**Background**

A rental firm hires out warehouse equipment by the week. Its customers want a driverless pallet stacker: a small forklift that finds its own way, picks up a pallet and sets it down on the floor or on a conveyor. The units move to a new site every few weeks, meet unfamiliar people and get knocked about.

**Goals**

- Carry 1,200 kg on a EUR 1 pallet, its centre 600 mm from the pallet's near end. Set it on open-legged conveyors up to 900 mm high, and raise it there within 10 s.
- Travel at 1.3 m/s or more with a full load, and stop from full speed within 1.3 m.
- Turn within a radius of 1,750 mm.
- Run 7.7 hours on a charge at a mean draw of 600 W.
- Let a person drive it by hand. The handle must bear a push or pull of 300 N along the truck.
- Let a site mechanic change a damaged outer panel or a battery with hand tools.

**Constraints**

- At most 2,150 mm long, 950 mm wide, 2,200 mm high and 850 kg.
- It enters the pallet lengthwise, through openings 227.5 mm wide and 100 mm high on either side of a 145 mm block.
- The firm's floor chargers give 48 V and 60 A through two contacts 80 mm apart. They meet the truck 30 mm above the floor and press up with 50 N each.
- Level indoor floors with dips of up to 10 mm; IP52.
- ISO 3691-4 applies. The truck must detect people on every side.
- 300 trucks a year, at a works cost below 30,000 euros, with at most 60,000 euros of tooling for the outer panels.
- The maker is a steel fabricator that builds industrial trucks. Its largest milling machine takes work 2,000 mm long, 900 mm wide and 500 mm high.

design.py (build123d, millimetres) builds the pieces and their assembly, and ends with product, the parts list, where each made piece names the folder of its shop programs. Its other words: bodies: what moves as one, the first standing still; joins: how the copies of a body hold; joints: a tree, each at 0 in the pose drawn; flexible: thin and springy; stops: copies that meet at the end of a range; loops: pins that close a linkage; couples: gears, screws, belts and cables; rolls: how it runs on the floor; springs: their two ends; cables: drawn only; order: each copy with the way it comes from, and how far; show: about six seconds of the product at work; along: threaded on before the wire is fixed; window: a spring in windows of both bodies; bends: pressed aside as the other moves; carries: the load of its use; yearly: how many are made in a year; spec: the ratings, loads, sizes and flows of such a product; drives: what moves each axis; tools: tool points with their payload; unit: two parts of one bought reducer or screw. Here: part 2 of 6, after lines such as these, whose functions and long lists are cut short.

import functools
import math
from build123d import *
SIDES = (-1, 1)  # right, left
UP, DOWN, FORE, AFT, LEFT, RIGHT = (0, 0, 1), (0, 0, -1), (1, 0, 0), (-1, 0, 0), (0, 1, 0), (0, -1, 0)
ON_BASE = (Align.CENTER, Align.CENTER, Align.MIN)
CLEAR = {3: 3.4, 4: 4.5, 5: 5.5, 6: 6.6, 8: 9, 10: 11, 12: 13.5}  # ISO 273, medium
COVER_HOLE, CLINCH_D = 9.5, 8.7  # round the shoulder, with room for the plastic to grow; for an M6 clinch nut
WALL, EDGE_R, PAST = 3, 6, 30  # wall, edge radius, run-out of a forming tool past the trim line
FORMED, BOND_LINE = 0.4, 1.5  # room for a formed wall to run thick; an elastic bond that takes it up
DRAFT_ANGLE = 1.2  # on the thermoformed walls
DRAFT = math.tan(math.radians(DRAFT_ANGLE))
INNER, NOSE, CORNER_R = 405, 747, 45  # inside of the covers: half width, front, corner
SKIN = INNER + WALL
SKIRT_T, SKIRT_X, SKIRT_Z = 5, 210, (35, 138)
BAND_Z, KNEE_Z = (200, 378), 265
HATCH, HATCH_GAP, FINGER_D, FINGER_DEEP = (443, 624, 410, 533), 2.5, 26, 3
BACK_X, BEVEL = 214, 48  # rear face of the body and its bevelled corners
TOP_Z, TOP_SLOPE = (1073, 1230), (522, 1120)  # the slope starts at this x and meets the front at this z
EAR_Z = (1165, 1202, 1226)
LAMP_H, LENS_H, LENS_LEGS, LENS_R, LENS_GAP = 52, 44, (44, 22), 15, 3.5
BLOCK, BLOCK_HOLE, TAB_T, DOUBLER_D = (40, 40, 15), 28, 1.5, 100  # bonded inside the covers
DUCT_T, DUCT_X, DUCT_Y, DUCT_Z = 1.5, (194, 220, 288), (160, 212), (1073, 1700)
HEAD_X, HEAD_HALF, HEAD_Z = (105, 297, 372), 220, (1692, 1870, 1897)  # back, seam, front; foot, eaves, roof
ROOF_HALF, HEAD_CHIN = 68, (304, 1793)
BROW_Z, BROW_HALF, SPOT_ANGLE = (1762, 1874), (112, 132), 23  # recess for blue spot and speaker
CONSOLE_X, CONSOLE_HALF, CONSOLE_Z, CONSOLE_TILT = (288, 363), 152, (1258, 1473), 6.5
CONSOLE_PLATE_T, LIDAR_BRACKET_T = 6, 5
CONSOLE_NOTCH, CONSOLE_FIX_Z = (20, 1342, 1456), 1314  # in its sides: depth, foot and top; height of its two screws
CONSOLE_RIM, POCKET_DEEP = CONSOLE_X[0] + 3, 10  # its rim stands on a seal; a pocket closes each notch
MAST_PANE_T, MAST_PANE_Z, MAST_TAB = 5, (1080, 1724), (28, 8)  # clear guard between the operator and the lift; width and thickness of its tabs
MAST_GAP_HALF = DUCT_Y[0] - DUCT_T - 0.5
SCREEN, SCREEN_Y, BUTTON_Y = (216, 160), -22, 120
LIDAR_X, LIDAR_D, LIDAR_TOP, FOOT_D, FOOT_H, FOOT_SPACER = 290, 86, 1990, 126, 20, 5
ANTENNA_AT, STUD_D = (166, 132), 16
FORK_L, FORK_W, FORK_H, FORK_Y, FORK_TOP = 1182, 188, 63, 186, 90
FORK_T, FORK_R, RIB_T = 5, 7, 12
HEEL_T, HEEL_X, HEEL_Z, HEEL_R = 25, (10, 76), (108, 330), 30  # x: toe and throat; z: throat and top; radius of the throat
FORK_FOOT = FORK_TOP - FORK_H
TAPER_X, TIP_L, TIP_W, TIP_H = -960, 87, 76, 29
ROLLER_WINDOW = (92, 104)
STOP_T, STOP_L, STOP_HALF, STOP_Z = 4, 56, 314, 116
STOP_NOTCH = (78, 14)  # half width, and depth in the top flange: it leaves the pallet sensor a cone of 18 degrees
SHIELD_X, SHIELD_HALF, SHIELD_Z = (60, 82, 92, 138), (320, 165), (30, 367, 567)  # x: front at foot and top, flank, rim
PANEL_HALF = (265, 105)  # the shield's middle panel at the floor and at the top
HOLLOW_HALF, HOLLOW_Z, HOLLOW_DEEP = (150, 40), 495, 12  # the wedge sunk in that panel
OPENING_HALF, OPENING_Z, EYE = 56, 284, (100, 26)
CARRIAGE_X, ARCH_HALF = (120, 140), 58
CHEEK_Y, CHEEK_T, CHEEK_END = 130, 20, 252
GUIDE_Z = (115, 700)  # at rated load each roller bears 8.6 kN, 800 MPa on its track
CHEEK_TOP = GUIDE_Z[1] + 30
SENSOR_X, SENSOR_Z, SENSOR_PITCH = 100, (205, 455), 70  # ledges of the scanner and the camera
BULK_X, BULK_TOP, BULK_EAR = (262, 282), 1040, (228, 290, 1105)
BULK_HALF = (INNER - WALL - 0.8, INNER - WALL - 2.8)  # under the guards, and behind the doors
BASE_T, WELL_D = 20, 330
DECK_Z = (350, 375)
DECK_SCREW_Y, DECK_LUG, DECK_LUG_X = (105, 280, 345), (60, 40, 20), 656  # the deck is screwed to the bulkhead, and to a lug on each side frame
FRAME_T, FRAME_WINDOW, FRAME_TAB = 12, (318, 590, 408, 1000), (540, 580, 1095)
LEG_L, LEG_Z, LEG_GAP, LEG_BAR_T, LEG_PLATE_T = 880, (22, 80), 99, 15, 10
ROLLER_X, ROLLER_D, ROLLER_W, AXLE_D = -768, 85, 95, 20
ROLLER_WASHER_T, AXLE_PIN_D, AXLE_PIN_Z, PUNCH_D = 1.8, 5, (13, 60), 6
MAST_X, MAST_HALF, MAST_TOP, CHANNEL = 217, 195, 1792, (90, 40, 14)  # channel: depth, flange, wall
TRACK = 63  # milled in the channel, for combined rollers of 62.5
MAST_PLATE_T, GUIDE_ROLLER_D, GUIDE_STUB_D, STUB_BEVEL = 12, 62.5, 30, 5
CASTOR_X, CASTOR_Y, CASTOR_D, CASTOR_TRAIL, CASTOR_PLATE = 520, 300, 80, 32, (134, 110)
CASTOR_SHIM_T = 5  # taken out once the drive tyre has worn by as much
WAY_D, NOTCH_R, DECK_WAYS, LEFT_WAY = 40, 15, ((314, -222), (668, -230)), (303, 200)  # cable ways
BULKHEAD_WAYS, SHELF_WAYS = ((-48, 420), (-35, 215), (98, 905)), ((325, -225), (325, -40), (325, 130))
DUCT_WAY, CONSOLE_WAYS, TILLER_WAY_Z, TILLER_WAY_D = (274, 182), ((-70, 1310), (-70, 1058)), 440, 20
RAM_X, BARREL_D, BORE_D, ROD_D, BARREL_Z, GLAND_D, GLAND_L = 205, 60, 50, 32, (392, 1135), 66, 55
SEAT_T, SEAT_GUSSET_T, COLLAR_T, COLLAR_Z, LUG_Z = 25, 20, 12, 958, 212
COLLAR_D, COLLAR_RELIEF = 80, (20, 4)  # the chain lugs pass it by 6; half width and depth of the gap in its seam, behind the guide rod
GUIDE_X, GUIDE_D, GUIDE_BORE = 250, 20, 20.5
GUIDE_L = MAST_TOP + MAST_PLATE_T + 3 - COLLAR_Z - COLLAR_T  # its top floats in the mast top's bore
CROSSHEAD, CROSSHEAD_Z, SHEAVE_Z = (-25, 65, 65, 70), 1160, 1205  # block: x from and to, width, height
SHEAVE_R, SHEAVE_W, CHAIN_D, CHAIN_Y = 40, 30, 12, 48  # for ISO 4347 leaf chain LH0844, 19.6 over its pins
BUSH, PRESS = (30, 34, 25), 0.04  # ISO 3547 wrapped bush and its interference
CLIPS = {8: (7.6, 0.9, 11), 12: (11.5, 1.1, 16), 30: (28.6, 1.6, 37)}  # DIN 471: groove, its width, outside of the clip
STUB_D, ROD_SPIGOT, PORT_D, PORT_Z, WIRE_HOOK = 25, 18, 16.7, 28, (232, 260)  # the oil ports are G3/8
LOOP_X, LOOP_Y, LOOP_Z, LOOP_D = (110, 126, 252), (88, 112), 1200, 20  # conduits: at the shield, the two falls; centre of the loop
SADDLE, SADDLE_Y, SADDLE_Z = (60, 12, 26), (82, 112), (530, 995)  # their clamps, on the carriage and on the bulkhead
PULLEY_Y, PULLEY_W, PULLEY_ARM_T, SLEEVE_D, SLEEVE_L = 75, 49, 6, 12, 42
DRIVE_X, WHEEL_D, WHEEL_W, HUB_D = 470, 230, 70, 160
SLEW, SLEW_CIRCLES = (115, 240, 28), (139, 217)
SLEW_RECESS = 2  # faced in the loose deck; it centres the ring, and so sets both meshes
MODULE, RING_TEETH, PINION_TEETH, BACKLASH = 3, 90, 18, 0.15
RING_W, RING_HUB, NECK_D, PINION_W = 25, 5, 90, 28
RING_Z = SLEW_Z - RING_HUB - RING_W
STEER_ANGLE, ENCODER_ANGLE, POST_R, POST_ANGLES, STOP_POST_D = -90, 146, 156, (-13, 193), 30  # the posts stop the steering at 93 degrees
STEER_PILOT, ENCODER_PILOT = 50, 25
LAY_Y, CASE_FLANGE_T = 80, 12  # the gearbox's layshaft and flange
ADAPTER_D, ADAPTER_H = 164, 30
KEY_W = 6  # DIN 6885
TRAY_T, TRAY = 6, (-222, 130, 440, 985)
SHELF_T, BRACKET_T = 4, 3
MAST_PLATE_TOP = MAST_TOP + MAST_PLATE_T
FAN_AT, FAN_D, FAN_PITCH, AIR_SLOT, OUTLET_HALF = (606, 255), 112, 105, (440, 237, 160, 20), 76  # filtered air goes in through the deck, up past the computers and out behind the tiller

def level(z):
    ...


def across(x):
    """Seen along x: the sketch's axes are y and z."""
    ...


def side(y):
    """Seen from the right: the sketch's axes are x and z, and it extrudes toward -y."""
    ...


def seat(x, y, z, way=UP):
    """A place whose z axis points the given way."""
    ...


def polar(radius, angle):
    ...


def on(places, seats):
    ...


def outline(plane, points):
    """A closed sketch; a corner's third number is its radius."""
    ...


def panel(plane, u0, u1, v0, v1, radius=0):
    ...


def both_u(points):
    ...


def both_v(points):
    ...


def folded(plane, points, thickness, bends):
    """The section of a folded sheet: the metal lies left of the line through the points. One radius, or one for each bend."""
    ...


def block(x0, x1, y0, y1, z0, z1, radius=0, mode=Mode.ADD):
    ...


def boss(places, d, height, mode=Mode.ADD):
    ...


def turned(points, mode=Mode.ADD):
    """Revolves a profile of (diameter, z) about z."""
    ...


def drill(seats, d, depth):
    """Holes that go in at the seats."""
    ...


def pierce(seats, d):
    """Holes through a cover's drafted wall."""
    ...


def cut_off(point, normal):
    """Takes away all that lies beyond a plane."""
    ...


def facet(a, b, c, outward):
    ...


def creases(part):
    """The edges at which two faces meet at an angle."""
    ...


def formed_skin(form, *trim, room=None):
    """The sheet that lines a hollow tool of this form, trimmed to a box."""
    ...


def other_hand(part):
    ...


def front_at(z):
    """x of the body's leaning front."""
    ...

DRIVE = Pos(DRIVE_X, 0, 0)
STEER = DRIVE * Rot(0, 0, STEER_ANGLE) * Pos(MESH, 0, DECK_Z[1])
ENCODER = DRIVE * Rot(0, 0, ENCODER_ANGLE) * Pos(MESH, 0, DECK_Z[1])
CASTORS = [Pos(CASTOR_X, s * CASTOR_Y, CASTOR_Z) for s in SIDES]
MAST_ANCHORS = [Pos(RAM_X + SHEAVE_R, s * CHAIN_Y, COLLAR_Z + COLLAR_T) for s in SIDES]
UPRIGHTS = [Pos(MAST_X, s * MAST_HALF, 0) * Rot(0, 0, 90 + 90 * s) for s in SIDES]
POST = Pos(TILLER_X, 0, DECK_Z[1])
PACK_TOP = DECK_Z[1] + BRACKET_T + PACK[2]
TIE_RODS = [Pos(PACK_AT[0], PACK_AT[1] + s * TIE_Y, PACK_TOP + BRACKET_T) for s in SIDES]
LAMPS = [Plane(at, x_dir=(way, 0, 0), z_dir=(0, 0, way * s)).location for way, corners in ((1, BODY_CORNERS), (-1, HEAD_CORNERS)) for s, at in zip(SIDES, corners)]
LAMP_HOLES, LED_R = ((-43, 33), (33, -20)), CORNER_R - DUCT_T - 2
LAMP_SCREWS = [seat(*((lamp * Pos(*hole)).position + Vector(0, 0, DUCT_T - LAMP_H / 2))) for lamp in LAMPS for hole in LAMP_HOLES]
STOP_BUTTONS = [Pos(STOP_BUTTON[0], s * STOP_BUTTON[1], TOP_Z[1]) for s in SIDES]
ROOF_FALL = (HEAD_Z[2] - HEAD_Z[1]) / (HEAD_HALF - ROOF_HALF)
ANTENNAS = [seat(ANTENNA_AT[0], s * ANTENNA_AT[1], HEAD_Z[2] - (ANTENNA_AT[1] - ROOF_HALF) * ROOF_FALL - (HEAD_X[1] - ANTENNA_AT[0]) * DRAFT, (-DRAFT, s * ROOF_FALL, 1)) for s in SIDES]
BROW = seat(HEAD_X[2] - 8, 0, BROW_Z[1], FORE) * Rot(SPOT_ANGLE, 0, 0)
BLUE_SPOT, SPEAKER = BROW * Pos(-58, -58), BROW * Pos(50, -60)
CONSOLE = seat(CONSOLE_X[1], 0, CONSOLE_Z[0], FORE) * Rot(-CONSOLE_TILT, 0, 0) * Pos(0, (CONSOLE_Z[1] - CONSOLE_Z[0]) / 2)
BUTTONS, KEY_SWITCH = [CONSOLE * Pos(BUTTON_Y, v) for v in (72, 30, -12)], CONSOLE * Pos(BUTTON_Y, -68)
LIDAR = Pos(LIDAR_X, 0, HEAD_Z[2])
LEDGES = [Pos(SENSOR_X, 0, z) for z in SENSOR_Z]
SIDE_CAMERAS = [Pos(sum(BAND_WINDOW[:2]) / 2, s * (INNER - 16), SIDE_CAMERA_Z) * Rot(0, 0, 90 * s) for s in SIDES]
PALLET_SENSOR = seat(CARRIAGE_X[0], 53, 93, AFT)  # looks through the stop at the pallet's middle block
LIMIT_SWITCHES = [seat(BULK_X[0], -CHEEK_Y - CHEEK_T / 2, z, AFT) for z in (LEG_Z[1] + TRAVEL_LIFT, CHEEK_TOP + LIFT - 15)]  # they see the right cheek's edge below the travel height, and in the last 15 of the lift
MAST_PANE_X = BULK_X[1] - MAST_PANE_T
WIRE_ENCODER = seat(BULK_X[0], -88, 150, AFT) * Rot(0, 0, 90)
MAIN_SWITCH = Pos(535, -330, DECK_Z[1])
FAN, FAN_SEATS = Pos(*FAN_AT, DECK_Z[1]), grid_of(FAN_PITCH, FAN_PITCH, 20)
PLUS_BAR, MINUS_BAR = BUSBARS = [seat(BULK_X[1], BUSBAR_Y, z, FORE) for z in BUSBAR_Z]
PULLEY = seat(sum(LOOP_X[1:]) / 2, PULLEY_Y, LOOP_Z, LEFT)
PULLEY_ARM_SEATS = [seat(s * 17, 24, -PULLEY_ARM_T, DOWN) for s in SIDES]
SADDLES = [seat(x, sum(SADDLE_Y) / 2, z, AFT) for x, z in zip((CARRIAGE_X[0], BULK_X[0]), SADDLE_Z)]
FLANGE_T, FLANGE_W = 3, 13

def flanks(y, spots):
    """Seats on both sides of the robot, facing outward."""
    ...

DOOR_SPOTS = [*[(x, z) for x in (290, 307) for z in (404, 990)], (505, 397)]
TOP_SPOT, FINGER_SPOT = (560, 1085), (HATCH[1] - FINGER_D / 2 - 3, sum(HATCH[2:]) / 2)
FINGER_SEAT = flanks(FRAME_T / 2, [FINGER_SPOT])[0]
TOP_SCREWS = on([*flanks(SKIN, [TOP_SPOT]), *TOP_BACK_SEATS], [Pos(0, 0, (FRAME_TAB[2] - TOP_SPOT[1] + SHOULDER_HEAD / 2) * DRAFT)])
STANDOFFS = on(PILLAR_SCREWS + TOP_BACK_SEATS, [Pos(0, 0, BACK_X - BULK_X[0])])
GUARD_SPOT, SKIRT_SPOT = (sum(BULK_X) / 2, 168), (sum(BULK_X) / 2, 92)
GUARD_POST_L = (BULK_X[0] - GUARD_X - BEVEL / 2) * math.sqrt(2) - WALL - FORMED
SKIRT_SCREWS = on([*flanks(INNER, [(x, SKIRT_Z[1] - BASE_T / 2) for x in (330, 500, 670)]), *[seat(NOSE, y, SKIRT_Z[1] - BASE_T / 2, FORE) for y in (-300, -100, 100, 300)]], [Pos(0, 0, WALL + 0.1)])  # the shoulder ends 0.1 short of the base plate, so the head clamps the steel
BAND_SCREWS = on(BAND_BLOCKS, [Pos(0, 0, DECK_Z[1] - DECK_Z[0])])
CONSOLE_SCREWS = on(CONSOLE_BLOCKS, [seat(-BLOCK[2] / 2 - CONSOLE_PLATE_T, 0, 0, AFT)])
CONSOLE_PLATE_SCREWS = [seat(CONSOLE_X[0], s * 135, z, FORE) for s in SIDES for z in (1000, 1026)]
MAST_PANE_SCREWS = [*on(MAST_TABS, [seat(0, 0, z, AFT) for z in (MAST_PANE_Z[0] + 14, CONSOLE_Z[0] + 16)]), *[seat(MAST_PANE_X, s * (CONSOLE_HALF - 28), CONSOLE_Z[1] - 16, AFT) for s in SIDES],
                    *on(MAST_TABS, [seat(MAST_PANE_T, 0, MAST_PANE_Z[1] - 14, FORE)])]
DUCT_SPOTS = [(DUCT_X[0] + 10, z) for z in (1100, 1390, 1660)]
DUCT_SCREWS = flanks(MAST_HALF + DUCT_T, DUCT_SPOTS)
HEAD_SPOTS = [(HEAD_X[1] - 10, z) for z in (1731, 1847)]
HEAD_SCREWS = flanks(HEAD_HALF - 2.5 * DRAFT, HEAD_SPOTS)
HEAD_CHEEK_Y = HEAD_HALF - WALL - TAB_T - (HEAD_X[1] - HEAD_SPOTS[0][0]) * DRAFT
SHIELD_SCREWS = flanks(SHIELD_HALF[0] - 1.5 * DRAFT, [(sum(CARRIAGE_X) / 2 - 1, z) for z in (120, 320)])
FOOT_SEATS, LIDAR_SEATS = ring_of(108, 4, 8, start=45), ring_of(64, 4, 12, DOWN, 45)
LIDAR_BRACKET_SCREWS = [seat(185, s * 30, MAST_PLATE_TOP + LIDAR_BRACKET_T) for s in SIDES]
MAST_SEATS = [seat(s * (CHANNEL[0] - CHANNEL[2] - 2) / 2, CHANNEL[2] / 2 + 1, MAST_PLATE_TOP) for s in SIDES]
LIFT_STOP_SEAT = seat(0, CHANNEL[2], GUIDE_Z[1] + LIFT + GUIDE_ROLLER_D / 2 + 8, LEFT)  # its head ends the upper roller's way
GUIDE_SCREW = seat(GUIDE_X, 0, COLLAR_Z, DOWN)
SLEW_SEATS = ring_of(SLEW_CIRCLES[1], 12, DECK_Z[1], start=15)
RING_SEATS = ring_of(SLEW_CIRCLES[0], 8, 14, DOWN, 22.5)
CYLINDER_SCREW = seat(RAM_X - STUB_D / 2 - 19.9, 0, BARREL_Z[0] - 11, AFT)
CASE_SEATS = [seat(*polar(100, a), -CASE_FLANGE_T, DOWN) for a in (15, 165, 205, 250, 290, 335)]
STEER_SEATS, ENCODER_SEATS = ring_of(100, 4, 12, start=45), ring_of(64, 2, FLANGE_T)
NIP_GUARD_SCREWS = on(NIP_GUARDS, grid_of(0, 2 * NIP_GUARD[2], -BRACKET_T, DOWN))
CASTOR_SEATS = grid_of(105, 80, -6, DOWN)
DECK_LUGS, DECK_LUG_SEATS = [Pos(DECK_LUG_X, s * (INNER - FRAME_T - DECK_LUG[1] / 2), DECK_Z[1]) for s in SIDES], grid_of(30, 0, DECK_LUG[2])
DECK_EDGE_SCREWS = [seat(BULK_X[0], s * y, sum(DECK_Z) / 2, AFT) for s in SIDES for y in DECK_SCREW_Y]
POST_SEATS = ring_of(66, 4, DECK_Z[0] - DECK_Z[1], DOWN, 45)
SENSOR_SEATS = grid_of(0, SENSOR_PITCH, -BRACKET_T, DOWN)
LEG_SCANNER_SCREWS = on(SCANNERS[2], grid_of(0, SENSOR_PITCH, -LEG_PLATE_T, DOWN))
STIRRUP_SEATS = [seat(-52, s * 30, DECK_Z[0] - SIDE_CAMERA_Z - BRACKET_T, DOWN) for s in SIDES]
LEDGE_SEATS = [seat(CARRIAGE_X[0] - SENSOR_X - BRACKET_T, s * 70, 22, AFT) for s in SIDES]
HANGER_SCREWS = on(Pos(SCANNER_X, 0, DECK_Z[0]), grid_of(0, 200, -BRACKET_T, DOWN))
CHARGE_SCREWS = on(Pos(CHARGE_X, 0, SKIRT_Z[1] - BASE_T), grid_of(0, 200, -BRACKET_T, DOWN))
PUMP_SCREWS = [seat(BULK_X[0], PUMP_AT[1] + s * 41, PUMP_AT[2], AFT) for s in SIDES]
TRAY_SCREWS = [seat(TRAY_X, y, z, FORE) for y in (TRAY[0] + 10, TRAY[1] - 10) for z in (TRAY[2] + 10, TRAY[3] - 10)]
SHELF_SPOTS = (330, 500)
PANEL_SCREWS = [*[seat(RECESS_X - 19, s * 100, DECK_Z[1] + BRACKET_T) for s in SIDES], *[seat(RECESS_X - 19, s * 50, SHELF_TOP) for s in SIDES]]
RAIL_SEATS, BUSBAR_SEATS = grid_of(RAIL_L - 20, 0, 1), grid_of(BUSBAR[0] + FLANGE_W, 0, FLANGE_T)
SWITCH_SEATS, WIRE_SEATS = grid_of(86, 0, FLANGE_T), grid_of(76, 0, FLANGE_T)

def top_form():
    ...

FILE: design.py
def lamp_window(lamp):
    """The opening round a corner lamp, seen along the corner's diagonal."""
    reach = [(CORNER_R + WALL + leg + LENS_GAP) / math.sqrt(2) for leg in LENS_LEGS]
    return panel(Plane(lamp * Rot(0, 0, 45) * seat(-PAST - 10, 0, 0, FORE)), -reach[1], reach[0], -LENS_H / 2 - LENS_GAP, LENS_H / 2 + LENS_GAP, LENS_R)


def make_top_cover():
    form = top_form()
    with BuildPart() as cover:
        formed_skin(form, 0, NOSE, -SKIN - 1, SKIN + 1, TOP_Z[0], TOP_Z[1] + 1)
        for lamp in LAMPS[:2]:
            extrude(lamp_window(lamp), 100, mode=Mode.SUBTRACT)
        drill(STOP_BUTTONS, 22.5, WALL)  # IEC 60947-5-1 panel hole
        pierce(TOP_SCREWS, COVER_HOLE)
    return cover.part


def make_button_doubler():
    """Spreads a blow on the stop button over the top cover, which forming leaves thin here."""
    with BuildPart() as doubler:
        boss(Pos(), DOUBLER_D, WALL)
        drill(seat(0, 0, WALL), 22.5, WALL)
    return doubler.part


def make_left_ear():
    waist, lip = FRAME_TAB[2] - EAR_Z[0], EAR_Z[1] - EAR_Z[0]
    with BuildPart() as ear:
        block(2, BEVEL - 3, 3 - BEVEL, -2, 0, EAR_Z[2] - EAR_Z[0] - 2)
        fillet(ear.edges().filter_by(Axis.Z).sort_by_distance((0, 0, lip))[0], EDGE_R)
        cut_off((BEVEL, 0, waist), (1, -1, -2 * DRAFT))
        facet((0, -BEVEL, 4), (BEVEL, 0, 4), (0, 0, lip), DOWN)
    return ear.part


def make_right_ear():
    return other_hand(make_left_ear())


def make_left_mast_cover():
    line = [(DUCT_X[0], MAST_HALF), (DUCT_X[1] + DUCT_T, MAST_HALF), (DUCT_X[1] + DUCT_T, DUCT_Y[1] - DUCT_T), (DUCT_X[2] - DUCT_T, DUCT_Y[1] - DUCT_T), (DUCT_X[2] - DUCT_T, DUCT_Y[0]), (BULK_X[0] + 1, DUCT_Y[0])]
    with BuildPart() as cover:
        extrude(folded(level(DUCT_Z[0]), line, DUCT_T, 2), DUCT_Z[1] - DUCT_Z[0])
        block(BULK_X[0] + 1, BULK_X[1], DUCT_Y[0] - DUCT_T, DUCT_Y[0], BULK_TOP + 0.5, DUCT_Z[0])  # closes the body down to the bulkhead
        drill(DUCT_SCREWS, CLEAR[5], DUCT_T)
    return cover.part


def make_right_mast_cover():
    return other_hand(make_left_mast_cover())


def head_roof(x0, x1):
    """The head's section from x0 to x1; its roof falls away from the seam, for draft."""
    way = Vector(math.copysign(1, x1 - x0), 0, -DRAFT)
    eaves, ridge = (z + PAST * DRAFT for z in HEAD_Z[1:])
    section = outline(across(x0), both_u([(HEAD_HALF + PAST, HEAD_Z[0] - PAST), (HEAD_HALF + PAST, eaves - PAST * ROOF_FALL), (ROOF_HALF, ridge, 40)]))
    extrude(section, abs(x1 - x0), dir=way.normalized(), mode=Mode.INTERSECT)


@functools.cache
def head_back_form():
    end = HEAD_X[1] + PAST
    with BuildPart() as form:
        extrude(outline(level(HEAD_Z[0] - PAST), both_v([(end, HEAD_HALF + PAST * DRAFT), (HEAD_X[0], HEAD_HALF - (HEAD_X[1] - HEAD_X[0]) * DRAFT, CORNER_R + WALL)])), 300)
        head_roof(end, 0)
        fillet([e for e in creases(form.part) if e.center().Z > HEAD_Z[0] and e.center().X < end - 1], EDGE_R)
    return form.part


def make_head_back():
    form = head_back_form()
    with BuildPart() as shell:
        formed_skin(form, 0, HEAD_X[1] - 0.5, -SKIN, SKIN, HEAD_Z[0], LIDAR_TOP)
        for lamp in LAMPS[2:]:
            extrude(lamp_window(lamp), 100, mode=Mode.SUBTRACT)
        pierce(HEAD_SCREWS, COVER_HOLE)
        drill(on(LIDAR, FOOT_SEATS), CLEAR[8], FOOT_H)
        pierce([*ANTENNAS, LIDAR * Pos(-10, 0)], STUD_D + 0.5)
    return shell.part


@functools.cache
def head_front_form():
    start = HEAD_X[1] - PAST
    with BuildPart() as brow:
        extrude(outline(across(HEAD_X[2] + 1), both_u([(BROW_HALF[0], BROW_Z[0], 18), (BROW_HALF[1], BROW_Z[1] - 6, 18)])), -70, taper=4)
        split(bisect_by=Plane(BROW))
    with BuildPart() as form:
        extrude(outline(level(HEAD_Z[0] - PAST), both_v([(start, HEAD_HALF + PAST * DRAFT), (HEAD_X[2], HEAD_HALF - (HEAD_X[2] - HEAD_X[1]) * DRAFT, CORNER_R + WALL)])), 300)
        head_roof(start, NOSE)
        facet((HEAD_CHIN[0], 0, HEAD_Z[0]), (HEAD_CHIN[0], 1, HEAD_Z[0]), (HEAD_X[2], 0, HEAD_CHIN[1]), FORE)
        fillet([e for e in creases(form.part) if e.center().Z > HEAD_Z[0] - PAST + 1 and e.center().X > start + 1], EDGE_R)
        add(brow.part, mode=Mode.SUBTRACT)
        fillet([e for e in creases(form.part) if all(abs(Plane(BROW).to_local_coords(e @ t).Z) < 0.01 for t in (0, 1))], 2)
        fillet([e for e in creases(form.part) if e.center().Z > HEAD_Z[0] and e.center().X > start + 1], 5.5)
    return form.part


def make_head_front():
    form = head_front_form()
    with BuildPart() as shell:
        formed_skin(form, HEAD_X[1] + 0.5, NOSE, -SKIN, SKIN, HEAD_Z[0], LIDAR_TOP)
        drill(on(LIDAR, FOOT_SEATS), CLEAR[8], FOOT_H)
        drill([BLUE_SPOT, SPEAKER], STUD_D + 0.5, WALL)
    return shell.part


def make_head_tab():
    """Bonded inside the front shell; it bends to the back shell's draft, lies under it and shares its screws."""
    with BuildPart() as tab:
        extrude(panel(side(0), HEAD_X[1] - 20, HEAD_X[1] + 20, HEAD_SPOTS[0][1] - 11, HEAD_SPOTS[1][1] + 11, 6), TAB_T / 2, both=True)
        drill([seat(x, TAB_T / 2, z, LEFT) for x, z in HEAD_SPOTS], COVER_HOLE, TAB_T)
    return tab.part


def shield_outline(x, inset, foot):
    """The shield's sloped shoulders; the carriage plate follows them inside it."""
    return outline(across(x), both_u([(SHIELD_HALF[0] - inset, foot), (SHIELD_HALF[0] - inset, SHIELD_Z[1] - 2 * inset, 14), (SHIELD_HALF[1] - inset, SHIELD_Z[2] - 2 * inset, 14)]))


@functools.cache
def shield_form(inset=0):
    toe, brow, flank, rim = SHIELD_X
    face = lambda y, z: (toe + inset + (brow - toe) * z / SHIELD_Z[2], y, z)
    corners = both_u([(SHIELD_HALF[0], 0), (SHIELD_HALF[0], SHIELD_Z[1]), (SHIELD_HALF[1], SHIELD_Z[2])])
    with BuildPart() as hollow:
        block(toe - PAST, flank, -INNER, INNER, -PAST, SHIELD_Z[2])
        sunk = [Vector(face(s * OPENING_HALF, 0)) + Vector(HOLLOW_DEEP, 0, 0) for s in SIDES]
        facet(*sunk, face(0, HOLLOW_Z), FORE)
        for s, corner in zip(SIDES, sunk):
            facet(face(s * HOLLOW_HALF[0], 0), face(s * HOLLOW_HALF[1], HOLLOW_Z), corner, FORE)
    with BuildPart() as form:
        block(toe, rim + PAST, -INNER, INNER, 0, SHIELD_Z[2] + PAST)
        for (y0, z0), (y1, z1) in zip(corners, corners[1:]):
            outward = Vector(0, z1 - z0, y0 - y1).normalized()
            cut_off(Vector(rim, y0, z0) - outward * inset, outward - Vector(DRAFT, 0, 0))
        fillet([form.edges().sort_by_distance((flank + PAST, y, z))[0] for y, z in corners[1:-1]], 14 - inset)
        facet(face(0, 0), face(1, 0), face(0, 1), AFT)
        for s in SIDES:
            facet(face(s * PANEL_HALF[0], 0), face(s * PANEL_HALF[1], SHIELD_Z[2]), (flank + inset, s * SHIELD_HALF[0], SHIELD_Z[1]), AFT)
        fillet([form.edges().sort_by_distance(face(s * sum(PANEL_HALF) / 2, SHIELD_Z[2] / 2))[0] for s in SIDES], 20 - inset)
        fillet([e for e in creases(form.part) if e.center().Z > 5 and e.center().X < rim], EDGE_R - inset)
        add(hollow.part, mode=Mode.SUBTRACT)
    return form.part


def shield_openings():
    """The gap for the forks with the low sensor opening, and the upper camera's slot."""
    span, eye_z = FORK_Y + FORK_W / 2 + 8, SENSOR_Z[1] + BRACKET_T + EYE[1] / 2
    return [outline(across(0), both_u([(span, 2 * SHIELD_Z[0] - STOP_Z), (span, STOP_Z, 8), (OPENING_HALF, STOP_Z, 8), (OPENING_HALF, OPENING_Z, 8)])),
            panel(across(0), -EYE[0] / 2, EYE[0] / 2, eye_z - EYE[1] / 2, eye_z + EYE[1] / 2, 12)]


def make_shield():
    form, room = shield_form(), shield_form(WALL)
    with BuildPart() as shield:
        formed_skin(form, 0, SHIELD_X[3], -SKIN, SKIN, SHIELD_Z[0], TOP_Z[0], room=room)
        for opening in shield_openings():
            extrude(opening, SHIELD_X[3], mode=Mode.SUBTRACT)
        pierce([seat(LOOP_X[0], y, SHIELD_Z[2]) for y in SADDLE_Y], LOOP_D + 3)
        pierce(SHIELD_SCREWS, COVER_HOLE)
    return shield.part


@functools.cache
def console_form(inset=0):
    start, grow = CONSOLE_X[0] - PAST, PAST * DRAFT - inset
    with BuildPart() as form:
        extrude(panel(across(start), -CONSOLE_HALF - grow, CONSOLE_HALF + grow, CONSOLE_Z[0] - grow, CONSOLE_Z[1] + grow, 14 - inset), 120, taper=DRAFT_ANGLE)
        split(bisect_by=Plane(CONSOLE).offset(-inset), keep=Keep.BOTTOM)
        fillet([e for e in creases(form.part) if e.center().X > start + 1], EDGE_R - inset)
    return form.part


def screen_opening():
    (width, height), z = SCREEN, CONSOLE.position.Z
    return panel(across(CONSOLE_X[0]), SCREEN_Y + 8 - width / 2, SCREEN_Y + width / 2 - 8, z + 8 - height / 2, z + height / 2 - 8, 8)


def console_notch(y=0):
    (deep, foot, top), rim = CONSOLE_NOTCH, CONSOLE_X[0]
    return outline(side(y), [(rim - deep, foot - deep), (rim + deep, foot + deep, 8), (rim + deep, top - deep / 2, 8), (rim - deep, top + deep / 2)])


def make_console():
    form, room = console_form(), console_form(WALL)
    with BuildPart() as console:
        formed_skin(form, CONSOLE_RIM, NOSE, -SKIN, SKIN, TOP_Z[0], MAST_TOP, room=room)
        extrude(screen_opening(), CONSOLE_X[1] - CONSOLE_X[0], mode=Mode.SUBTRACT)
        extrude(console_notch(), SKIN, both=True, mode=Mode.SUBTRACT)
        drill([*BUTTONS, KEY_SWITCH], STUD_D + 0.5, WALL)
    return console.part


def make_console_pocket():
    """Bonded behind a notch of the console. It is hollowed on both faces, to fit either hand."""
    (deep, foot, top), half = CONSOLE_NOTCH, POCKET_DEEP - (WALL + FORMED) / 2
    with BuildPart() as pocket:
        block(CONSOLE_RIM, CONSOLE_X[0] + deep + 6, -half, half, foot - 4, top + 2)
        for s in SIDES:
            cut_off((CONSOLE_X[0], s * half, 0), (DRAFT, s, 0))
            extrude(console_notch(s * WALL / 2), half, dir=(0, s, 0), mode=Mode.SUBTRACT)
    return pocket.part


def make_mast_pane():
    with BuildPart() as pane:
        extrude(panel(across(MAST_PANE_X), 1 - MAST_GAP_HALF, MAST_GAP_HALF - 1, *MAST_PANE_Z, 6), MAST_PANE_T)
        drill(MAST_PANE_SCREWS, COVER_HOLE, MAST_PANE_T)
        boss(CONSOLE_SCREWS, 14, MAST_PANE_T, Mode.SUBTRACT)
        drill(seat(BULK_X[1], *CONSOLE_WAYS[0], FORE), WAY_D, MAST_PANE_T)
    return pane.part


def make_lens(rim=0):
    with BuildPart() as lens:
        extrude(folded(level(0), lamp_line(CORNER_R, rim), WALL, CORNER_R), LENS_H / 2 + rim, both=True)
        fillet([*lens.edges().filter_by(Axis.Y).group_by(Axis.X)[0], *lens.edges().filter_by(Axis.X).group_by(Axis.Y)[0]], LENS_R + rim)
    return lens.part


def lamp_line(radius, run_on):
    return [(-LENS_LEGS[0] - run_on, radius), (radius, radius), (radius, -LENS_LEGS[1] - run_on)]


def make_lamp_housing():
    """The lens is bonded outside its window and the lamp inside. It has feet at both ends, to fit either hand."""
    inside, half, (x, _), (_, y) = CORNER_R - DUCT_T, LAMP_H / 2, *LAMP_HOLES
    feet = [(CORNER_R - 19, -half), (CORNER_R, -half), (CORNER_R, half), (CORNER_R - 19, half)]
    with BuildPart() as housing:
        extrude(folded(level(0), lamp_line(inside, 0), DUCT_T, inside), half - 5, both=True)
        extrude(folded(level(0), [(x + 10, inside), (inside, inside), (inside, y + 10)], DUCT_T, inside), half, both=True)
        for plane in (across(x), side(y)):
            extrude(folded(plane, feet, DUCT_T, DUCT_T), 8, both=True)
        block(x + 16, CORNER_R, y + 12, CORNER_R, -12, 12, mode=Mode.SUBTRACT)
        drill([seat(*hole, half) for hole in LAMP_HOLES], CLEAR[4], LAMP_H)
    return housing.part


def make_cover_block():
    with BuildPart() as cover_block:
        block(BLOCK_HOLE - BLOCK[0], BLOCK_HOLE, -BLOCK[1] / 2, BLOCK[1] / 2, -BLOCK[2], 0)
        drill(seat(0, 0, 0), 6, BLOCK[2])
    return cover_block.part


def make_console_block():
    length, width, thick = BLOCK
    with BuildPart() as console_block:
        block(-thick / 2, thick / 2, -width / 2, width / 2, BLOCK_HOLE - length, length)
        cut_off((0, 0, BLOCK_HOLE), (DRAFT, 0, 1))
        drill(seat(-thick / 2, 0, 0, AFT), 6, thick)
    return console_block.part


def make_lidar_foot():
    with BuildPart() as foot:
        turned([(40, 0), (FOOT_D, 0), (FOOT_D, 7), (FOOT_D - 2, 8), (LIDAR_D + 10, 8), (LIDAR_D + 2, FOOT_H), (40, FOOT_H)])
        drill(FOOT_SEATS, CLEAR[5], 8)
        drill(LIDAR_SEATS, CLEAR[4], FOOT_H)
        boss(LIDAR_SEATS, 8.5, FOOT_H, Mode.SUBTRACT)
    return foot.part


# Chassis and mast

def make_bulkhead():
    (half, upper), (y0, y1, top), thick = BULK_HALF, BULK_EAR, BULK_X[1] - BULK_X[0]
    with BuildPart() as bulkhead:
        extrude(outline(across(BULK_X[0]), both_u([(half, LEG_Z[0], 10), (half, KNEE_Z), (upper, BAND_Z[1]), (upper, BULK_TOP), (y1, BULK_TOP, 10), (y1, top, 10), (y0, top, 10), (y0, BULK_TOP, 10)])), thick)
        drill(PUMP_SCREWS + DECK_EDGE_SCREWS, CLEAR[10], thick)
        drill(TRAY_SCREWS + CONSOLE_PLATE_SCREWS + STANDOFFS, 6, thick + TRAY_T)
        drill(flanks(half, [GUARD_SPOT, SKIRT_SPOT]), 6, 14)
        drill(LIMIT_SWITCHES[0], 12, thick)
        drill(SADDLES[1], 5, thick)
        drill(on(WIRE_ENCODER, WIRE_SEATS) + on(BUSBARS, BUSBAR_SEATS), 4, FLANGE_T + 10)
        drill([seat(BULK_X[1], y, z, FORE) for y, z in BULKHEAD_WAYS], 30, thick)
    return bulkhead.part


def floor_plan(z, back, gap):
    return outline(level(z), both_v([(back, INNER - gap), (NOSE - gap, INNER - gap, CORNER_R - gap)]))


def harness_notch():
    x, y = DECK_WAYS[0]
    block(BULK_X[0], x + WAY_D / 2, y - WAY_D / 2, y + WAY_D / 2, 0, DECK_Z[1], NOTCH_R, Mode.SUBTRACT)


def make_base_plate():
    with BuildPart() as plate:
        extrude(floor_plan(SKIRT_Z[1], BULK_X[1], 0), -BASE_T)
        drill(seat(DRIVE_X, 0, SKIRT_Z[1]), WELL_D, BASE_T)
        drill(on(CASTORS, CASTOR_SEATS), 10, 2 * BASE_T)
        drill(CHARGE_SCREWS, 6, 2 * BASE_T)
        drill(SKIRT_SCREWS, 6, WALL + 13)
        harness_notch()
    return plate.part


def castor_flange(low, high):
    length, width = CASTOR_PLATE
    block(-length / 2, length / 2, -width / 2, width / 2, low, high, 10)
    drill(CASTOR_SEATS, CLEAR[10], BASE_T)


def make_castor_shim():
    with BuildPart() as shim:
        castor_flange(0, CASTOR_SHIM_T)
    return shim.part


def make_deck():
    """The drive plate: machined and fitted out on the bench. The wheel's load presses it up against the side frames."""
    thick = DECK_Z[1] - DECK_Z[0]
    with BuildPart() as deck:
        extrude(floor_plan(DECK_Z[0], BULK_X[1], 1.5), thick)
        drill(seat(DRIVE_X, 0, DECK_Z[1]), ADAPTER_D + 16, thick)
        drill(seat(DRIVE_X, 0, DECK_Z[0], DOWN), SLEW[1], SLEW_RECESS)
        drill(on(DRIVE, SLEW_SEATS), CLEAR[8], thick)
        drill(STEER, STEER_PILOT, thick)
        drill(ENCODER, ENCODER_PILOT, thick)
        drill(on(STEER, STEER_SEATS), 8, 2 * thick)
        drill(TIE_RODS, 8, PACK_TOP)
        drill(on(ENCODER, ENCODER_SEATS) + on(MAIN_SWITCH, SWITCH_SEATS), 4, FLANGE_T + 10)
        drill(BAND_SCREWS + on(POST, POST_SEATS), CLEAR[6], thick)
        drill(POST, 12, thick)
        drill(HANGER_SCREWS + NIP_GUARD_SCREWS + PANEL_SCREWS[:2] + on(SIDE_CAMERAS, STIRRUP_SEATS), 6, BRACKET_T + 13)
        harness_notch()
        drill(seat(*DECK_WAYS[1], DECK_Z[1]), WAY_D, thick)
        drill(seat(*LEFT_WAY, DECK_Z[1]), 24, thick)
        drill(FAN, FAN_D, thick)
        drill(on(FAN, FAN_SEATS), 4, 34)
        drill(DECK_EDGE_SCREWS, 10, BULK_X[1] - BULK_X[0] + 21)
        drill(on(DECK_LUGS, DECK_LUG_SEATS), 10, DECK_LUG[2] + thick)
    return deck.part


def make_deck_lug():
    with BuildPart() as lug:
        Box(*DECK_LUG, align=ON_BASE)
        drill(DECK_LUG_SEATS, CLEAR[10], DECK_LUG[2])
    return lug.part


def make_side_frame():
    x0, x1, top = FRAME_TAB
    front = lambda z: front_at(z) - CORNER_R - 8
    with BuildPart() as frame:
        extrude(outline(side(0), [(BULK_X[1], DECK_Z[1]), (front(DECK_Z[1]), DECK_Z[1]), (front(BULK_TOP), BULK_TOP), (x1, BULK_TOP), (x1, top, 8), (x0, top, 8), (x0, BULK_TOP), (BULK_X[1], BULK_TOP)]), FRAME_T / 2, both=True)
        extrude(panel(side(0), *FRAME_WINDOW, 20), FRAME_T, both=True, mode=Mode.SUBTRACT)
        drill([seat(x, FRAME_T / 2, z, LEFT) for x, z in (*DOOR_SPOTS, TOP_SPOT)], 6, FRAME_T)
        drill(FINGER_SEAT, FINGER_D, FINGER_DEEP)  # a fingertip gets behind the hatch here
        with Locations(FINGER_SEAT * seat(0, 0, -FINGER_DEEP, DOWN)):
            Cone(FINGER_D / 2, 0, 0.3 * FINGER_D, align=ON_BASE, mode=Mode.SUBTRACT)
        drill([seat(x, 0, BULK_TOP) for x in SHELF_SPOTS], 6, 13)
        block(x1, LAMP_SCREWS[0].position.X + 6, -FRAME_T, FRAME_T, BULK_TOP - 3, BULK_TOP, mode=Mode.SUBTRACT)  # clears a lamp screw
    return frame.part


def make_leg_bar():
    low, high = LEG_Z
    with BuildPart() as bar:
        extrude(outline(side(0), [(BULK_X[0], low), (BULK_X[0], high), (ROLLER_X - 40, high, 40), (-LEG_L, 52, 6), (-LEG_L, 36, 6), (ROLLER_X - 30, AXLE_PIN_Z[0], 40), (ROLLER_X + 30, AXLE_PIN_Z[0], 40), (ROLLER_X + 70, low, 40)]), LEG_BAR_T / 2, both=True)
        drill(seat(ROLLER_X, LEG_BAR_T / 2, ROLLER_D / 2, LEFT), AXLE_D, LEG_BAR_T)
        drill(seat(ROLLER_X, 0, AXLE_PIN_Z[0], DOWN), AXLE_PIN_D, AXLE_PIN_Z[1] - AXLE_PIN_Z[0])  # spring pin
        drill(seat(ROLLER_X, 0, high), PUNCH_D, high - AXLE_PIN_Z[1])  # a punch drives the pin out from above
    return bar.part


def make_leg_plate():
    with BuildPart() as plate:
        block(ROLLER_X + 80, BULK_X[0], -LEG_GAP / 2, LEG_GAP / 2, 0, LEG_PLATE_T)
    return plate.part


def make_leg_gusset():
    heel = MAST_X - CHANNEL[0] / 2
    with BuildPart() as gusset:
        extrude(outline(side(0), [(heel, LEG_Z[1]), (BULK_X[0], LEG_Z[1]), (BULK_X[0], DECK_Z[0]), (BULK_X[0] - 20, DECK_Z[0]), (heel, SKIRT_Z[1] - BASE_T)]), LEG_BAR_T / 2, both=True)
    return gusset.part

def make_scanner_plate():
    half, neck = FORK_Y - LEG_GAP / 2 - LEG_BAR_T, CARRIAGE_X[1] + 8
    with BuildPart() as plate:
        extrude(outline(level(LEG_Z[0]), both_v([(BULK_X[0], half), (neck, half), (neck, ARCH_HALF - 6, 3), (SENSOR_X - 45, ARCH_HALF - 6, 20)])), LEG_PLATE_T)
        drill(LEG_SCANNER_SCREWS, CLEAR[5], LEG_PLATE_T)
    return plate.part


def make_upright():
    depth, flange, wall = CHANNEL
    with BuildPart() as upright:
        block(-depth / 2, depth / 2, 0, flange, LEG_Z[1], MAST_TOP)
        block(-TRACK / 2, TRACK / 2, wall, flange, LEG_Z[1], MAST_TOP, mode=Mode.SUBTRACT)
        drill([seat(s * (MAST_X - x), 0, z, RIGHT) for s in SIDES for x, z in DUCT_SPOTS], 5, wall)
        drill(MAST_SEATS, 8, MAST_PLATE_T + 18)
        drill(LIFT_STOP_SEAT, 10, wall)
    return upright.part


def make_cylinder_seat():
    with BuildPart() as plate:
        extrude(outline(level(BARREL_Z[0]), both_v([(BULK_X[0], 60), (RAM_X - 5, 30), (RAM_X - 32, 22, 8)])), -SEAT_T)
        drill(seat(RAM_X, 0, BARREL_Z[0]), STUB_D, SEAT_T)
        drill(CYLINDER_SCREW, 8, 25)
    return plate.part


def make_seat_gusset():
    top = BARREL_Z[0] - SEAT_T
    with BuildPart() as gusset:
        extrude(outline(side(0), [(BULK_X[0], top), (RAM_X - 22, top), (RAM_X - 22, top - 20), (BULK_X[0] - 20, top - 130), (BULK_X[0], top - 130)]), SEAT_GUSSET_T / 2, both=True)
    return gusset.part


def make_cylinder_collar():
    top, (half, deep) = COLLAR_Z + COLLAR_T, COLLAR_RELIEF
    with BuildPart() as collar:
        extrude(outline(level(COLLAR_Z), both_v([(BULK_X[0] - deep, half, 3), (BULK_X[0], half), (BULK_X[0], 72), (RAM_X + 26, 72, 8), (RAM_X, BARREL_D / 2 + 2)])), COLLAR_T)
        boss(Pos(RAM_X, 0, COLLAR_Z), COLLAR_D, COLLAR_T)
        drill(seat(RAM_X, 0, top), BARREL_D + 0.6, COLLAR_T)
        drill(MAST_ANCHORS, CLEAR[12], COLLAR_T)
        drill(GUIDE_SCREW, CLEAR[8], COLLAR_T)
    return collar.part


def make_stop_post():
    with BuildPart() as post:
        Cylinder(STOP_POST_D / 2, DECK_Z[0] - RING_Z + CASE_FLANGE_T - 1, align=(Align.CENTER, Align.CENTER, Align.MAX))
    return post.part


def make_guard_post():
    with BuildPart() as post:
        Cylinder(10, GUARD_POST_L + 20, align=ON_BASE)
        cut_off((0, 0, GUARD_POST_L), (1, 0, 1))
        drill(seat(0, 0, 0, DOWN), 6, 14)
    return post.part


def make_mast_top():
    with BuildPart() as plate:
        extrude(outline(level(MAST_TOP), both_v([(HEAD_X[0] + 7, HEAD_CHEEK_Y - 8, CORNER_R), (HEAD_X[1] + 8, HEAD_CHEEK_Y - 8), (HEAD_X[1] + 8, 150, 8), (BULK_X[1], 130, 8)])), MAST_PLATE_T)
        drill(on(UPRIGHTS, MAST_SEATS), CLEAR[8], MAST_PLATE_T)
        drill(seat(GUIDE_X, 0, MAST_PLATE_TOP), GUIDE_BORE, MAST_PLATE_T)
        drill(LAMP_SCREWS[4:], 4, LAMP_H + MAST_PLATE_T)
        drill(LIDAR_BRACKET_SCREWS, 6, 2 * MAST_PLATE_T)
        drill([seat(DUCT_WAY[0], s * DUCT_WAY[1], MAST_PLATE_TOP) for s in SIDES], 25, MAST_PLATE_T)
    return plate.part


def make_head_cheek():
    with BuildPart() as cheek:
        extrude(panel(side(0), HEAD_X[1] - 22, HEAD_X[1] + 22, HEAD_SPOTS[0][1] - 12, HEAD_SPOTS[1][1] + 12, 4), 4, both=True)
        drill([seat(x, 4, z, LEFT) for x, z in HEAD_SPOTS], 6, 8)
    return cheek.part


def make_mast_tab():
    """Hangs from the mast top and holds the pane; the right one also carries the upper limit switch."""
    width, thick = MAST_TAB
    with BuildPart() as tab:
        extrude(outline(across(0), both_u([(width / 2, DUCT_Z[1] - 3, 4), (width / 2, MAST_TOP)])), -thick)
        drill(seat(0, 0, MAST_PANE_SCREWS[-1].position.Z, FORE), 6, thick)
        drill(seat(0, 0, LIMIT_SWITCHES[1].position.Z, FORE), 12, thick)
    return tab.part


def make_lidar_bracket():
    roof = HEAD_Z[2] - FOOT_SPACER
    with BuildPart() as bracket:
        extrude(folded(side(0), [(168, MAST_PLATE_TOP), (222, MAST_PLATE_TOP), (222, roof - LIDAR_BRACKET_T), (LIDAR_X + 50, roof - LIDAR_BRACKET_T)], LIDAR_BRACKET_T, 5), 52, both=True)
        drill(LIDAR_BRACKET_SCREWS, CLEAR[6], LIDAR_BRACKET_T)
        drill(on(LIDAR, FOOT_SEATS), 5, FOOT_H)
        drill(LIDAR * Pos(-10, 0), 24, 10)
    return bracket.part


def make_guide_rod():
    with BuildPart() as rod:
        Cylinder(GUIDE_D / 2, GUIDE_L, align=ON_BASE)
        drill(seat(0, 0, 0, DOWN), 8, 18)
    return rod.part


def make_roller_axle():
    half, d = LEG_GAP / 2 + LEG_BAR_T, AXLE_D - 0.02
    with BuildPart() as axle:
        turned([(0, -half), (d - 2, -half), (d, 1 - half), (d, half - 1), (d - 2, half), (0, half)])
        drill(seat(0, AXLE_D / 2, half - LEG_BAR_T / 2, LEFT), AXLE_PIN_D, AXLE_D)
    return axle.part


# Carriage and lift

def make_carriage_plate():
    thick, leg = CARRIAGE_X[1] - CARRIAGE_X[0], LEG_GAP / 2 + LEG_BAR_T + 4
    with BuildPart() as plate:
        extrude(shield_outline(CARRIAGE_X[0], WALL + 0.5, FORK_FOOT), thick)
        extrude(panel(across(CARRIAGE_X[0]), -ARCH_HALF, ARCH_HALF, 0, SENSOR_Z[0] + 6, 5), thick, mode=Mode.SUBTRACT)
        for s in SIDES:
            extrude(panel(across(CARRIAGE_X[0]), s * FORK_Y - leg, s * FORK_Y + leg, 0, LEG_Z[1] + 4, 3), thick, mode=Mode.SUBTRACT)
        drill(on(LEDGES, LEDGE_SEATS), 6, 2 * thick)
        drill(SADDLES[0], 5, thick)
        drill(SHIELD_SCREWS, 6, WALL + 13)
        boss(PALLET_SENSOR * Pos(0, 0, -thick), 21, thick)
        drill(PALLET_SENSOR, 12, thick)
    return plate.part


def make_carriage_cheek():
    """Its foot lands on the leg and ends the lowering. Above the shield it keeps within the mast's depth."""
    shoulder, neck = SHIELD_Z[2] - 7, 2 * MAST_X - CHEEK_END
    with BuildPart() as cheek:
        extrude(outline(side(0), [(CARRIAGE_X[1], LEG_Z[1]), (CHEEK_END, LEG_Z[1], 10), (CHEEK_END, CHEEK_TOP, 3), (neck, CHEEK_TOP, 10), (neck, shoulder, 30), (CARRIAGE_X[1], shoulder)]), CHEEK_T / 2, both=True)
        drill([seat(MAST_X, CHEEK_T / 2, z, LEFT) for z in GUIDE_Z], GUIDE_STUB_D, CHEEK_T)
        drill(seat(WIRE_HOOK[0], CHEEK_T / 2, WIRE_HOOK[1], LEFT), 6, CHEEK_T)
    return cheek.part


def make_chain_lug():
    with BuildPart() as lug:
        extrude(outline(level(0), both_v([(CARRIAGE_X[1] - RAM_X + SHEAVE_R, 24), (15, 12, 12)])), -SEAT_T)
        drill(seat(0, 0, 0), CLEAR[12], SEAT_T)
    return lug.part


def fork_underside(x):
    return FORK_FOOT + (TAPER_X - x) * (FORK_H - TIP_H) / (TAPER_X + FORK_L)


def make_fork():
    half, start = FORK_W / 2, TIP_L - FORK_L
    with BuildPart() as fork:
        extrude(folded(across(start), [(half, FORK_FOOT), (half, FORK_TOP), (-half, FORK_TOP), (-half, FORK_FOOT)], FORK_T, FORK_R), CARRIAGE_X[0] - start)
        extrude(outline(side(0), [(TAPER_X, FORK_FOOT), (start, fork_underside(start)), (start, FORK_FOOT)]), half, both=True, mode=Mode.SUBTRACT)
        with BuildSketch(level(FORK_TOP)):
            with Locations((ROLLER_X, 0)):
                RectangleRounded(*ROLLER_WINDOW, 10)
        extrude(amount=-FORK_T, mode=Mode.SUBTRACT)
    return fork.part


def make_fork_rib():
    start, top = TIP_L - FORK_L, FORK_TOP - FORK_T
    with BuildPart() as rib:
        extrude(outline(side(0), [(CARRIAGE_X[0], FORK_FOOT), (CARRIAGE_X[0], top), (start, top), (start, fork_underside(start)), (TAPER_X, FORK_FOOT)]), RIB_T / 2, both=True)
    return rib.part


def make_fork_heel():
    """Stands over a rib and leads the fork's moment up into the carriage plate."""
    (toe, throat), (low, top), back = HEEL_X, HEEL_Z, CARRIAGE_X[0]
    with BuildPart() as heel:
        extrude(outline(side(0), [(toe, FORK_TOP), (back, FORK_TOP), (back, top), (back - 12, top), (throat, low, HEEL_R), (toe, FORK_TOP + 4)]), HEEL_T / 2, both=True)
    return heel.part


def nose_plan(z):
    return outline(level(z), both_v([(0, FORK_W / 2), (-TIP_L, TIP_W / 2, 24)]))


def make_fork_nose():
    root = fork_underside(TIP_L - FORK_L) - FORK_TOP
    with BuildPart() as nose:
        extrude(nose_plan(0), root)
        fillet([e for e in nose.edges().group_by(Axis.Z)[-1] if e.center().X < -1], FORK_R + FORK_T)
        facet((0, 0, root), (0, 1, root), (-TIP_L, 0, -TIP_H), DOWN)
    return nose.part


def make_pallet_stop():
    half, deep = STOP_NOTCH
    with BuildPart() as stop:
        extrude(folded(side(0), [(STOP_L, STOP_Z), (0, STOP_Z), (0, SHIELD_Z[0])], STOP_T, STOP_T), STOP_HALF, both=True)
        for s in SIDES:
            extrude(panel(across(0), s * FORK_Y - FORK_W / 2 - 1, s * FORK_Y + FORK_W / 2 + 1, 0, FORK_TOP, FORK_R + FORK_T), STOP_T, mode=Mode.SUBTRACT)
        block(-deep, deep, -half, half, 0, STOP_Z, 4, Mode.SUBTRACT)
    return stop.part


def make_sensor_ledge():
    back = CARRIAGE_X[0] - SENSOR_X
    with BuildPart() as ledge:
        extrude(folded(side(0), [(-11, 0), (back, 0), (back, 32)], BRACKET_T, BRACKET_T), 80, both=True)
        drill(SENSOR_SEATS, CLEAR[5], 2 * BRACKET_T)
        drill(LEDGE_SEATS, CLEAR[6], BRACKET_T)
    return ledge.part


def make_crosshead():
    x0, x1, width, height = CROSSHEAD
    with BuildPart() as crosshead:
        block(x0, x1, -width / 2, width / 2, 0, height)
        drill(seat(0, 0, 0, DOWN), STUB_D, ROD_SPIGOT + 2)
        drill(seat(GUIDE_X - RAM_X, 0, height), GUIDE_D + 3, height)
        drill(seat(0, width / 2, SHEAVE_Z - CROSSHEAD_Z, LEFT), BUSH[0], width)
        drill([seat(x0, 0, z, AFT) for z in (ROD_SPIGOT / 2, SHEAVE_Z - CROSSHEAD_Z)], 8, -x0)
        drill(PULLEY_ARM_SEATS, 6, PULLEY_ARM_T + 14)
    return crosshead.part


def make_pulley_arm():
    axle = Pos(-RAM_X, 0, -CROSSHEAD_Z) * PULLEY
    with BuildPart() as arm:
        extrude(folded(across(0), [(ROD_D / 2 + 1, -PULLEY_ARM_T), (PULLEY_Y, -PULLEY_ARM_T), (PULLEY_Y, axle.position.Z + 14)], PULLEY_ARM_T, PULLEY_ARM_T), 31, both=True)
        drill(PULLEY_ARM_SEATS, CLEAR[6], PULLEY_ARM_T)
        drill(axle, 6, PULLEY_ARM_T)
    return arm.part


def make_conduit_pulley():
    bore, tread = SLEEVE_D + 0.2, LOOP_X[2] - LOOP_X[1] - LOOP_D
    rim, half = tread + 18, (LOOP_D + 1) / 2
    grooves = [(d, y - PULLEY_Y - 0.5 + s * half) for y in LOOP_Y for d, s in ((rim, -1), (tread, -1), (tread, 1), (rim, 1))]
    with BuildPart() as pulley:
        turned([(bore, 0.5), (bore + 1, 0), (rim - 1, 0), (rim, 0.5), *grooves, (rim, PULLEY_W - 0.5), (rim - 1, PULLEY_W), (22, PULLEY_W), (22, SLEEVE_L - 1), (bore + 1, SLEEVE_L - 1), (bore, SLEEVE_L - 1.5)])
    return pulley.part


def make_conduit_saddle():
    """Presses both corrugated conduits on the plate, half a millimetre out of round."""
    length, width, height = SADDLE
    with BuildPart() as saddle:
        extrude(outline(side(0), both_u([(length / 2, 0), (length / 2, height, 8)])), width / 2, both=True)
        with BuildSketch(side(0)):
            with GridLocations(SADDLE_Y[1] - SADDLE_Y[0], 0, 2, 1):
                SlotOverall(2 * LOOP_D - 1, LOOP_D + 0.5, rotation=90)
        extrude(amount=width, both=True, mode=Mode.SUBTRACT)
        drill(seat(0, 0, height), CLEAR[5], height)
    return saddle.part


def clipped_pin(size, span, tip):
    """A pin with a circlip groove 0.3 beyond each end of what it spans."""
    d, clip, (groove, wide, _) = size - 0.04, span / 2 + 0.3, CLIPS[size]
    with BuildPart() as axle:
        turned(both_v([(0, span / 2 + tip), (d - 1.6, span / 2 + tip), (d, span / 2 + tip - 0.8), (d, clip + wide), (groove, clip + wide), (groove, clip), (d, clip)]))
    return axle.part


def make_sheave_axle():
    return clipped_pin(BUSH[0], 2 * CHAIN_Y + SHEAVE_W, 5)


def make_sheave():
    bore, width, tread = BUSH[1], SHEAVE_W, 2 * SHEAVE_R - CHAIN_D
    rim = tread + 16
    with BuildPart() as sheave:
        turned([(bore, 0.5), (bore + 1, 0), (rim - 2, 0), (rim, 1), (rim, 4), (tread, 4), (tread, width - 4), (rim, width - 4), (rim, width - 1), (rim - 2, width), (bore + 1, width), (bore, width - 0.5)])
    return sheave.part


# Steering

def gear_outline(teeth):
    """Involute spur teeth of 20 degrees, one of them on +x."""
    pitch = MODULE * teeth / 2
    base, tip, root = pitch * math.cos(math.radians(20)), pitch + MODULE, pitch - 1.25 * MODULE
    unwound = lambda r: math.degrees(math.tan(math.acos(base / r)) - math.acos(base / r))
    half = lambda r: math.degrees((math.pi * MODULE / 2 - BACKLASH) / (2 * pitch)) + unwound(pitch) - unwound(max(r, base))
    radii = [max(base, root) + (tip - max(base, root)) * k / 4 for k in range(5)]
    with BuildLine() as tooth:
        for s in SIDES:
            Spline(*[polar(r, s * half(r)) for r in radii])
            if root < base:
                Line(polar(root, s * half(root)), polar(base, s * half(base)))
        ThreePointArc(polar(tip, -half(tip)), polar(tip, 0), polar(tip, half(tip)))
        ThreePointArc(polar(root, half(root)), polar(root, 180 / teeth), polar(root, 360 / teeth - half(root)))
    return Face(Wire([edge.rotate(Axis.Z, 360 * k / teeth) for k in range(teeth) for edge in tooth.edges()]))


def make_ring_gear(teeth=True):
    top, rim = RING_W + RING_HUB, MODULE * (RING_TEETH + 2)
    with BuildPart() as gear:
        extrude(gear_outline(RING_TEETH), RING_W) if teeth else boss(Pos(), rim, RING_W)
        turned([(0, RING_W), (160, RING_W), (160, top), (SLEW[0] - 0.04, top), (SLEW[0] - 0.04, top + 4), (SLEW[0] - 2, top + 5), (0, top + 5)])
        turned([(0, 0), (NECK_D + 2, 0), (NECK_D, 1), (NECK_D, top + 5), (0, top + 5)], Mode.SUBTRACT)
        drill(RING_SEATS, CLEAR[8], top)
        boss(RING_SEATS, 14.5, top, Mode.SUBTRACT)
        drill(CASE_SEATS, 10, CASE_FLANGE_T + RING_W)
    return gear.part


def make_steering_pinion(teeth=True):
    with BuildPart() as pinion:
        extrude(gear_outline(PINION_TEETH), PINION_W) if teeth else boss(Pos(), MODULE * (PINION_TEETH + 2), PINION_W)
        turned([(0, 0), (AXLE_D, 0), (AXLE_D, PINION_W - 0.5), (AXLE_D + 1, PINION_W), (0, PINION_W)], Mode.SUBTRACT)
        block(0, AXLE_D / 2 + 2.8, -KEY_W / 2, KEY_W / 2, 0, PINION_W, mode=Mode.SUBTRACT)
    return pinion.part


def make_encoder_pinion(teeth=True):
    with BuildPart() as pinion:
        extrude(gear_outline(PINION_TEETH), 16) if teeth else boss(Pos(), MODULE * (PINION_TEETH + 2), 16)
        boss(Pos(0, 0, 16), 30, 14)
        turned([(0, 0), (10, 0), (10, 29.5), (11, 30), (0, 30)], Mode.SUBTRACT)
        drill(seat(15, 0, 24, FORE), 5, 15)
    return pinion.part
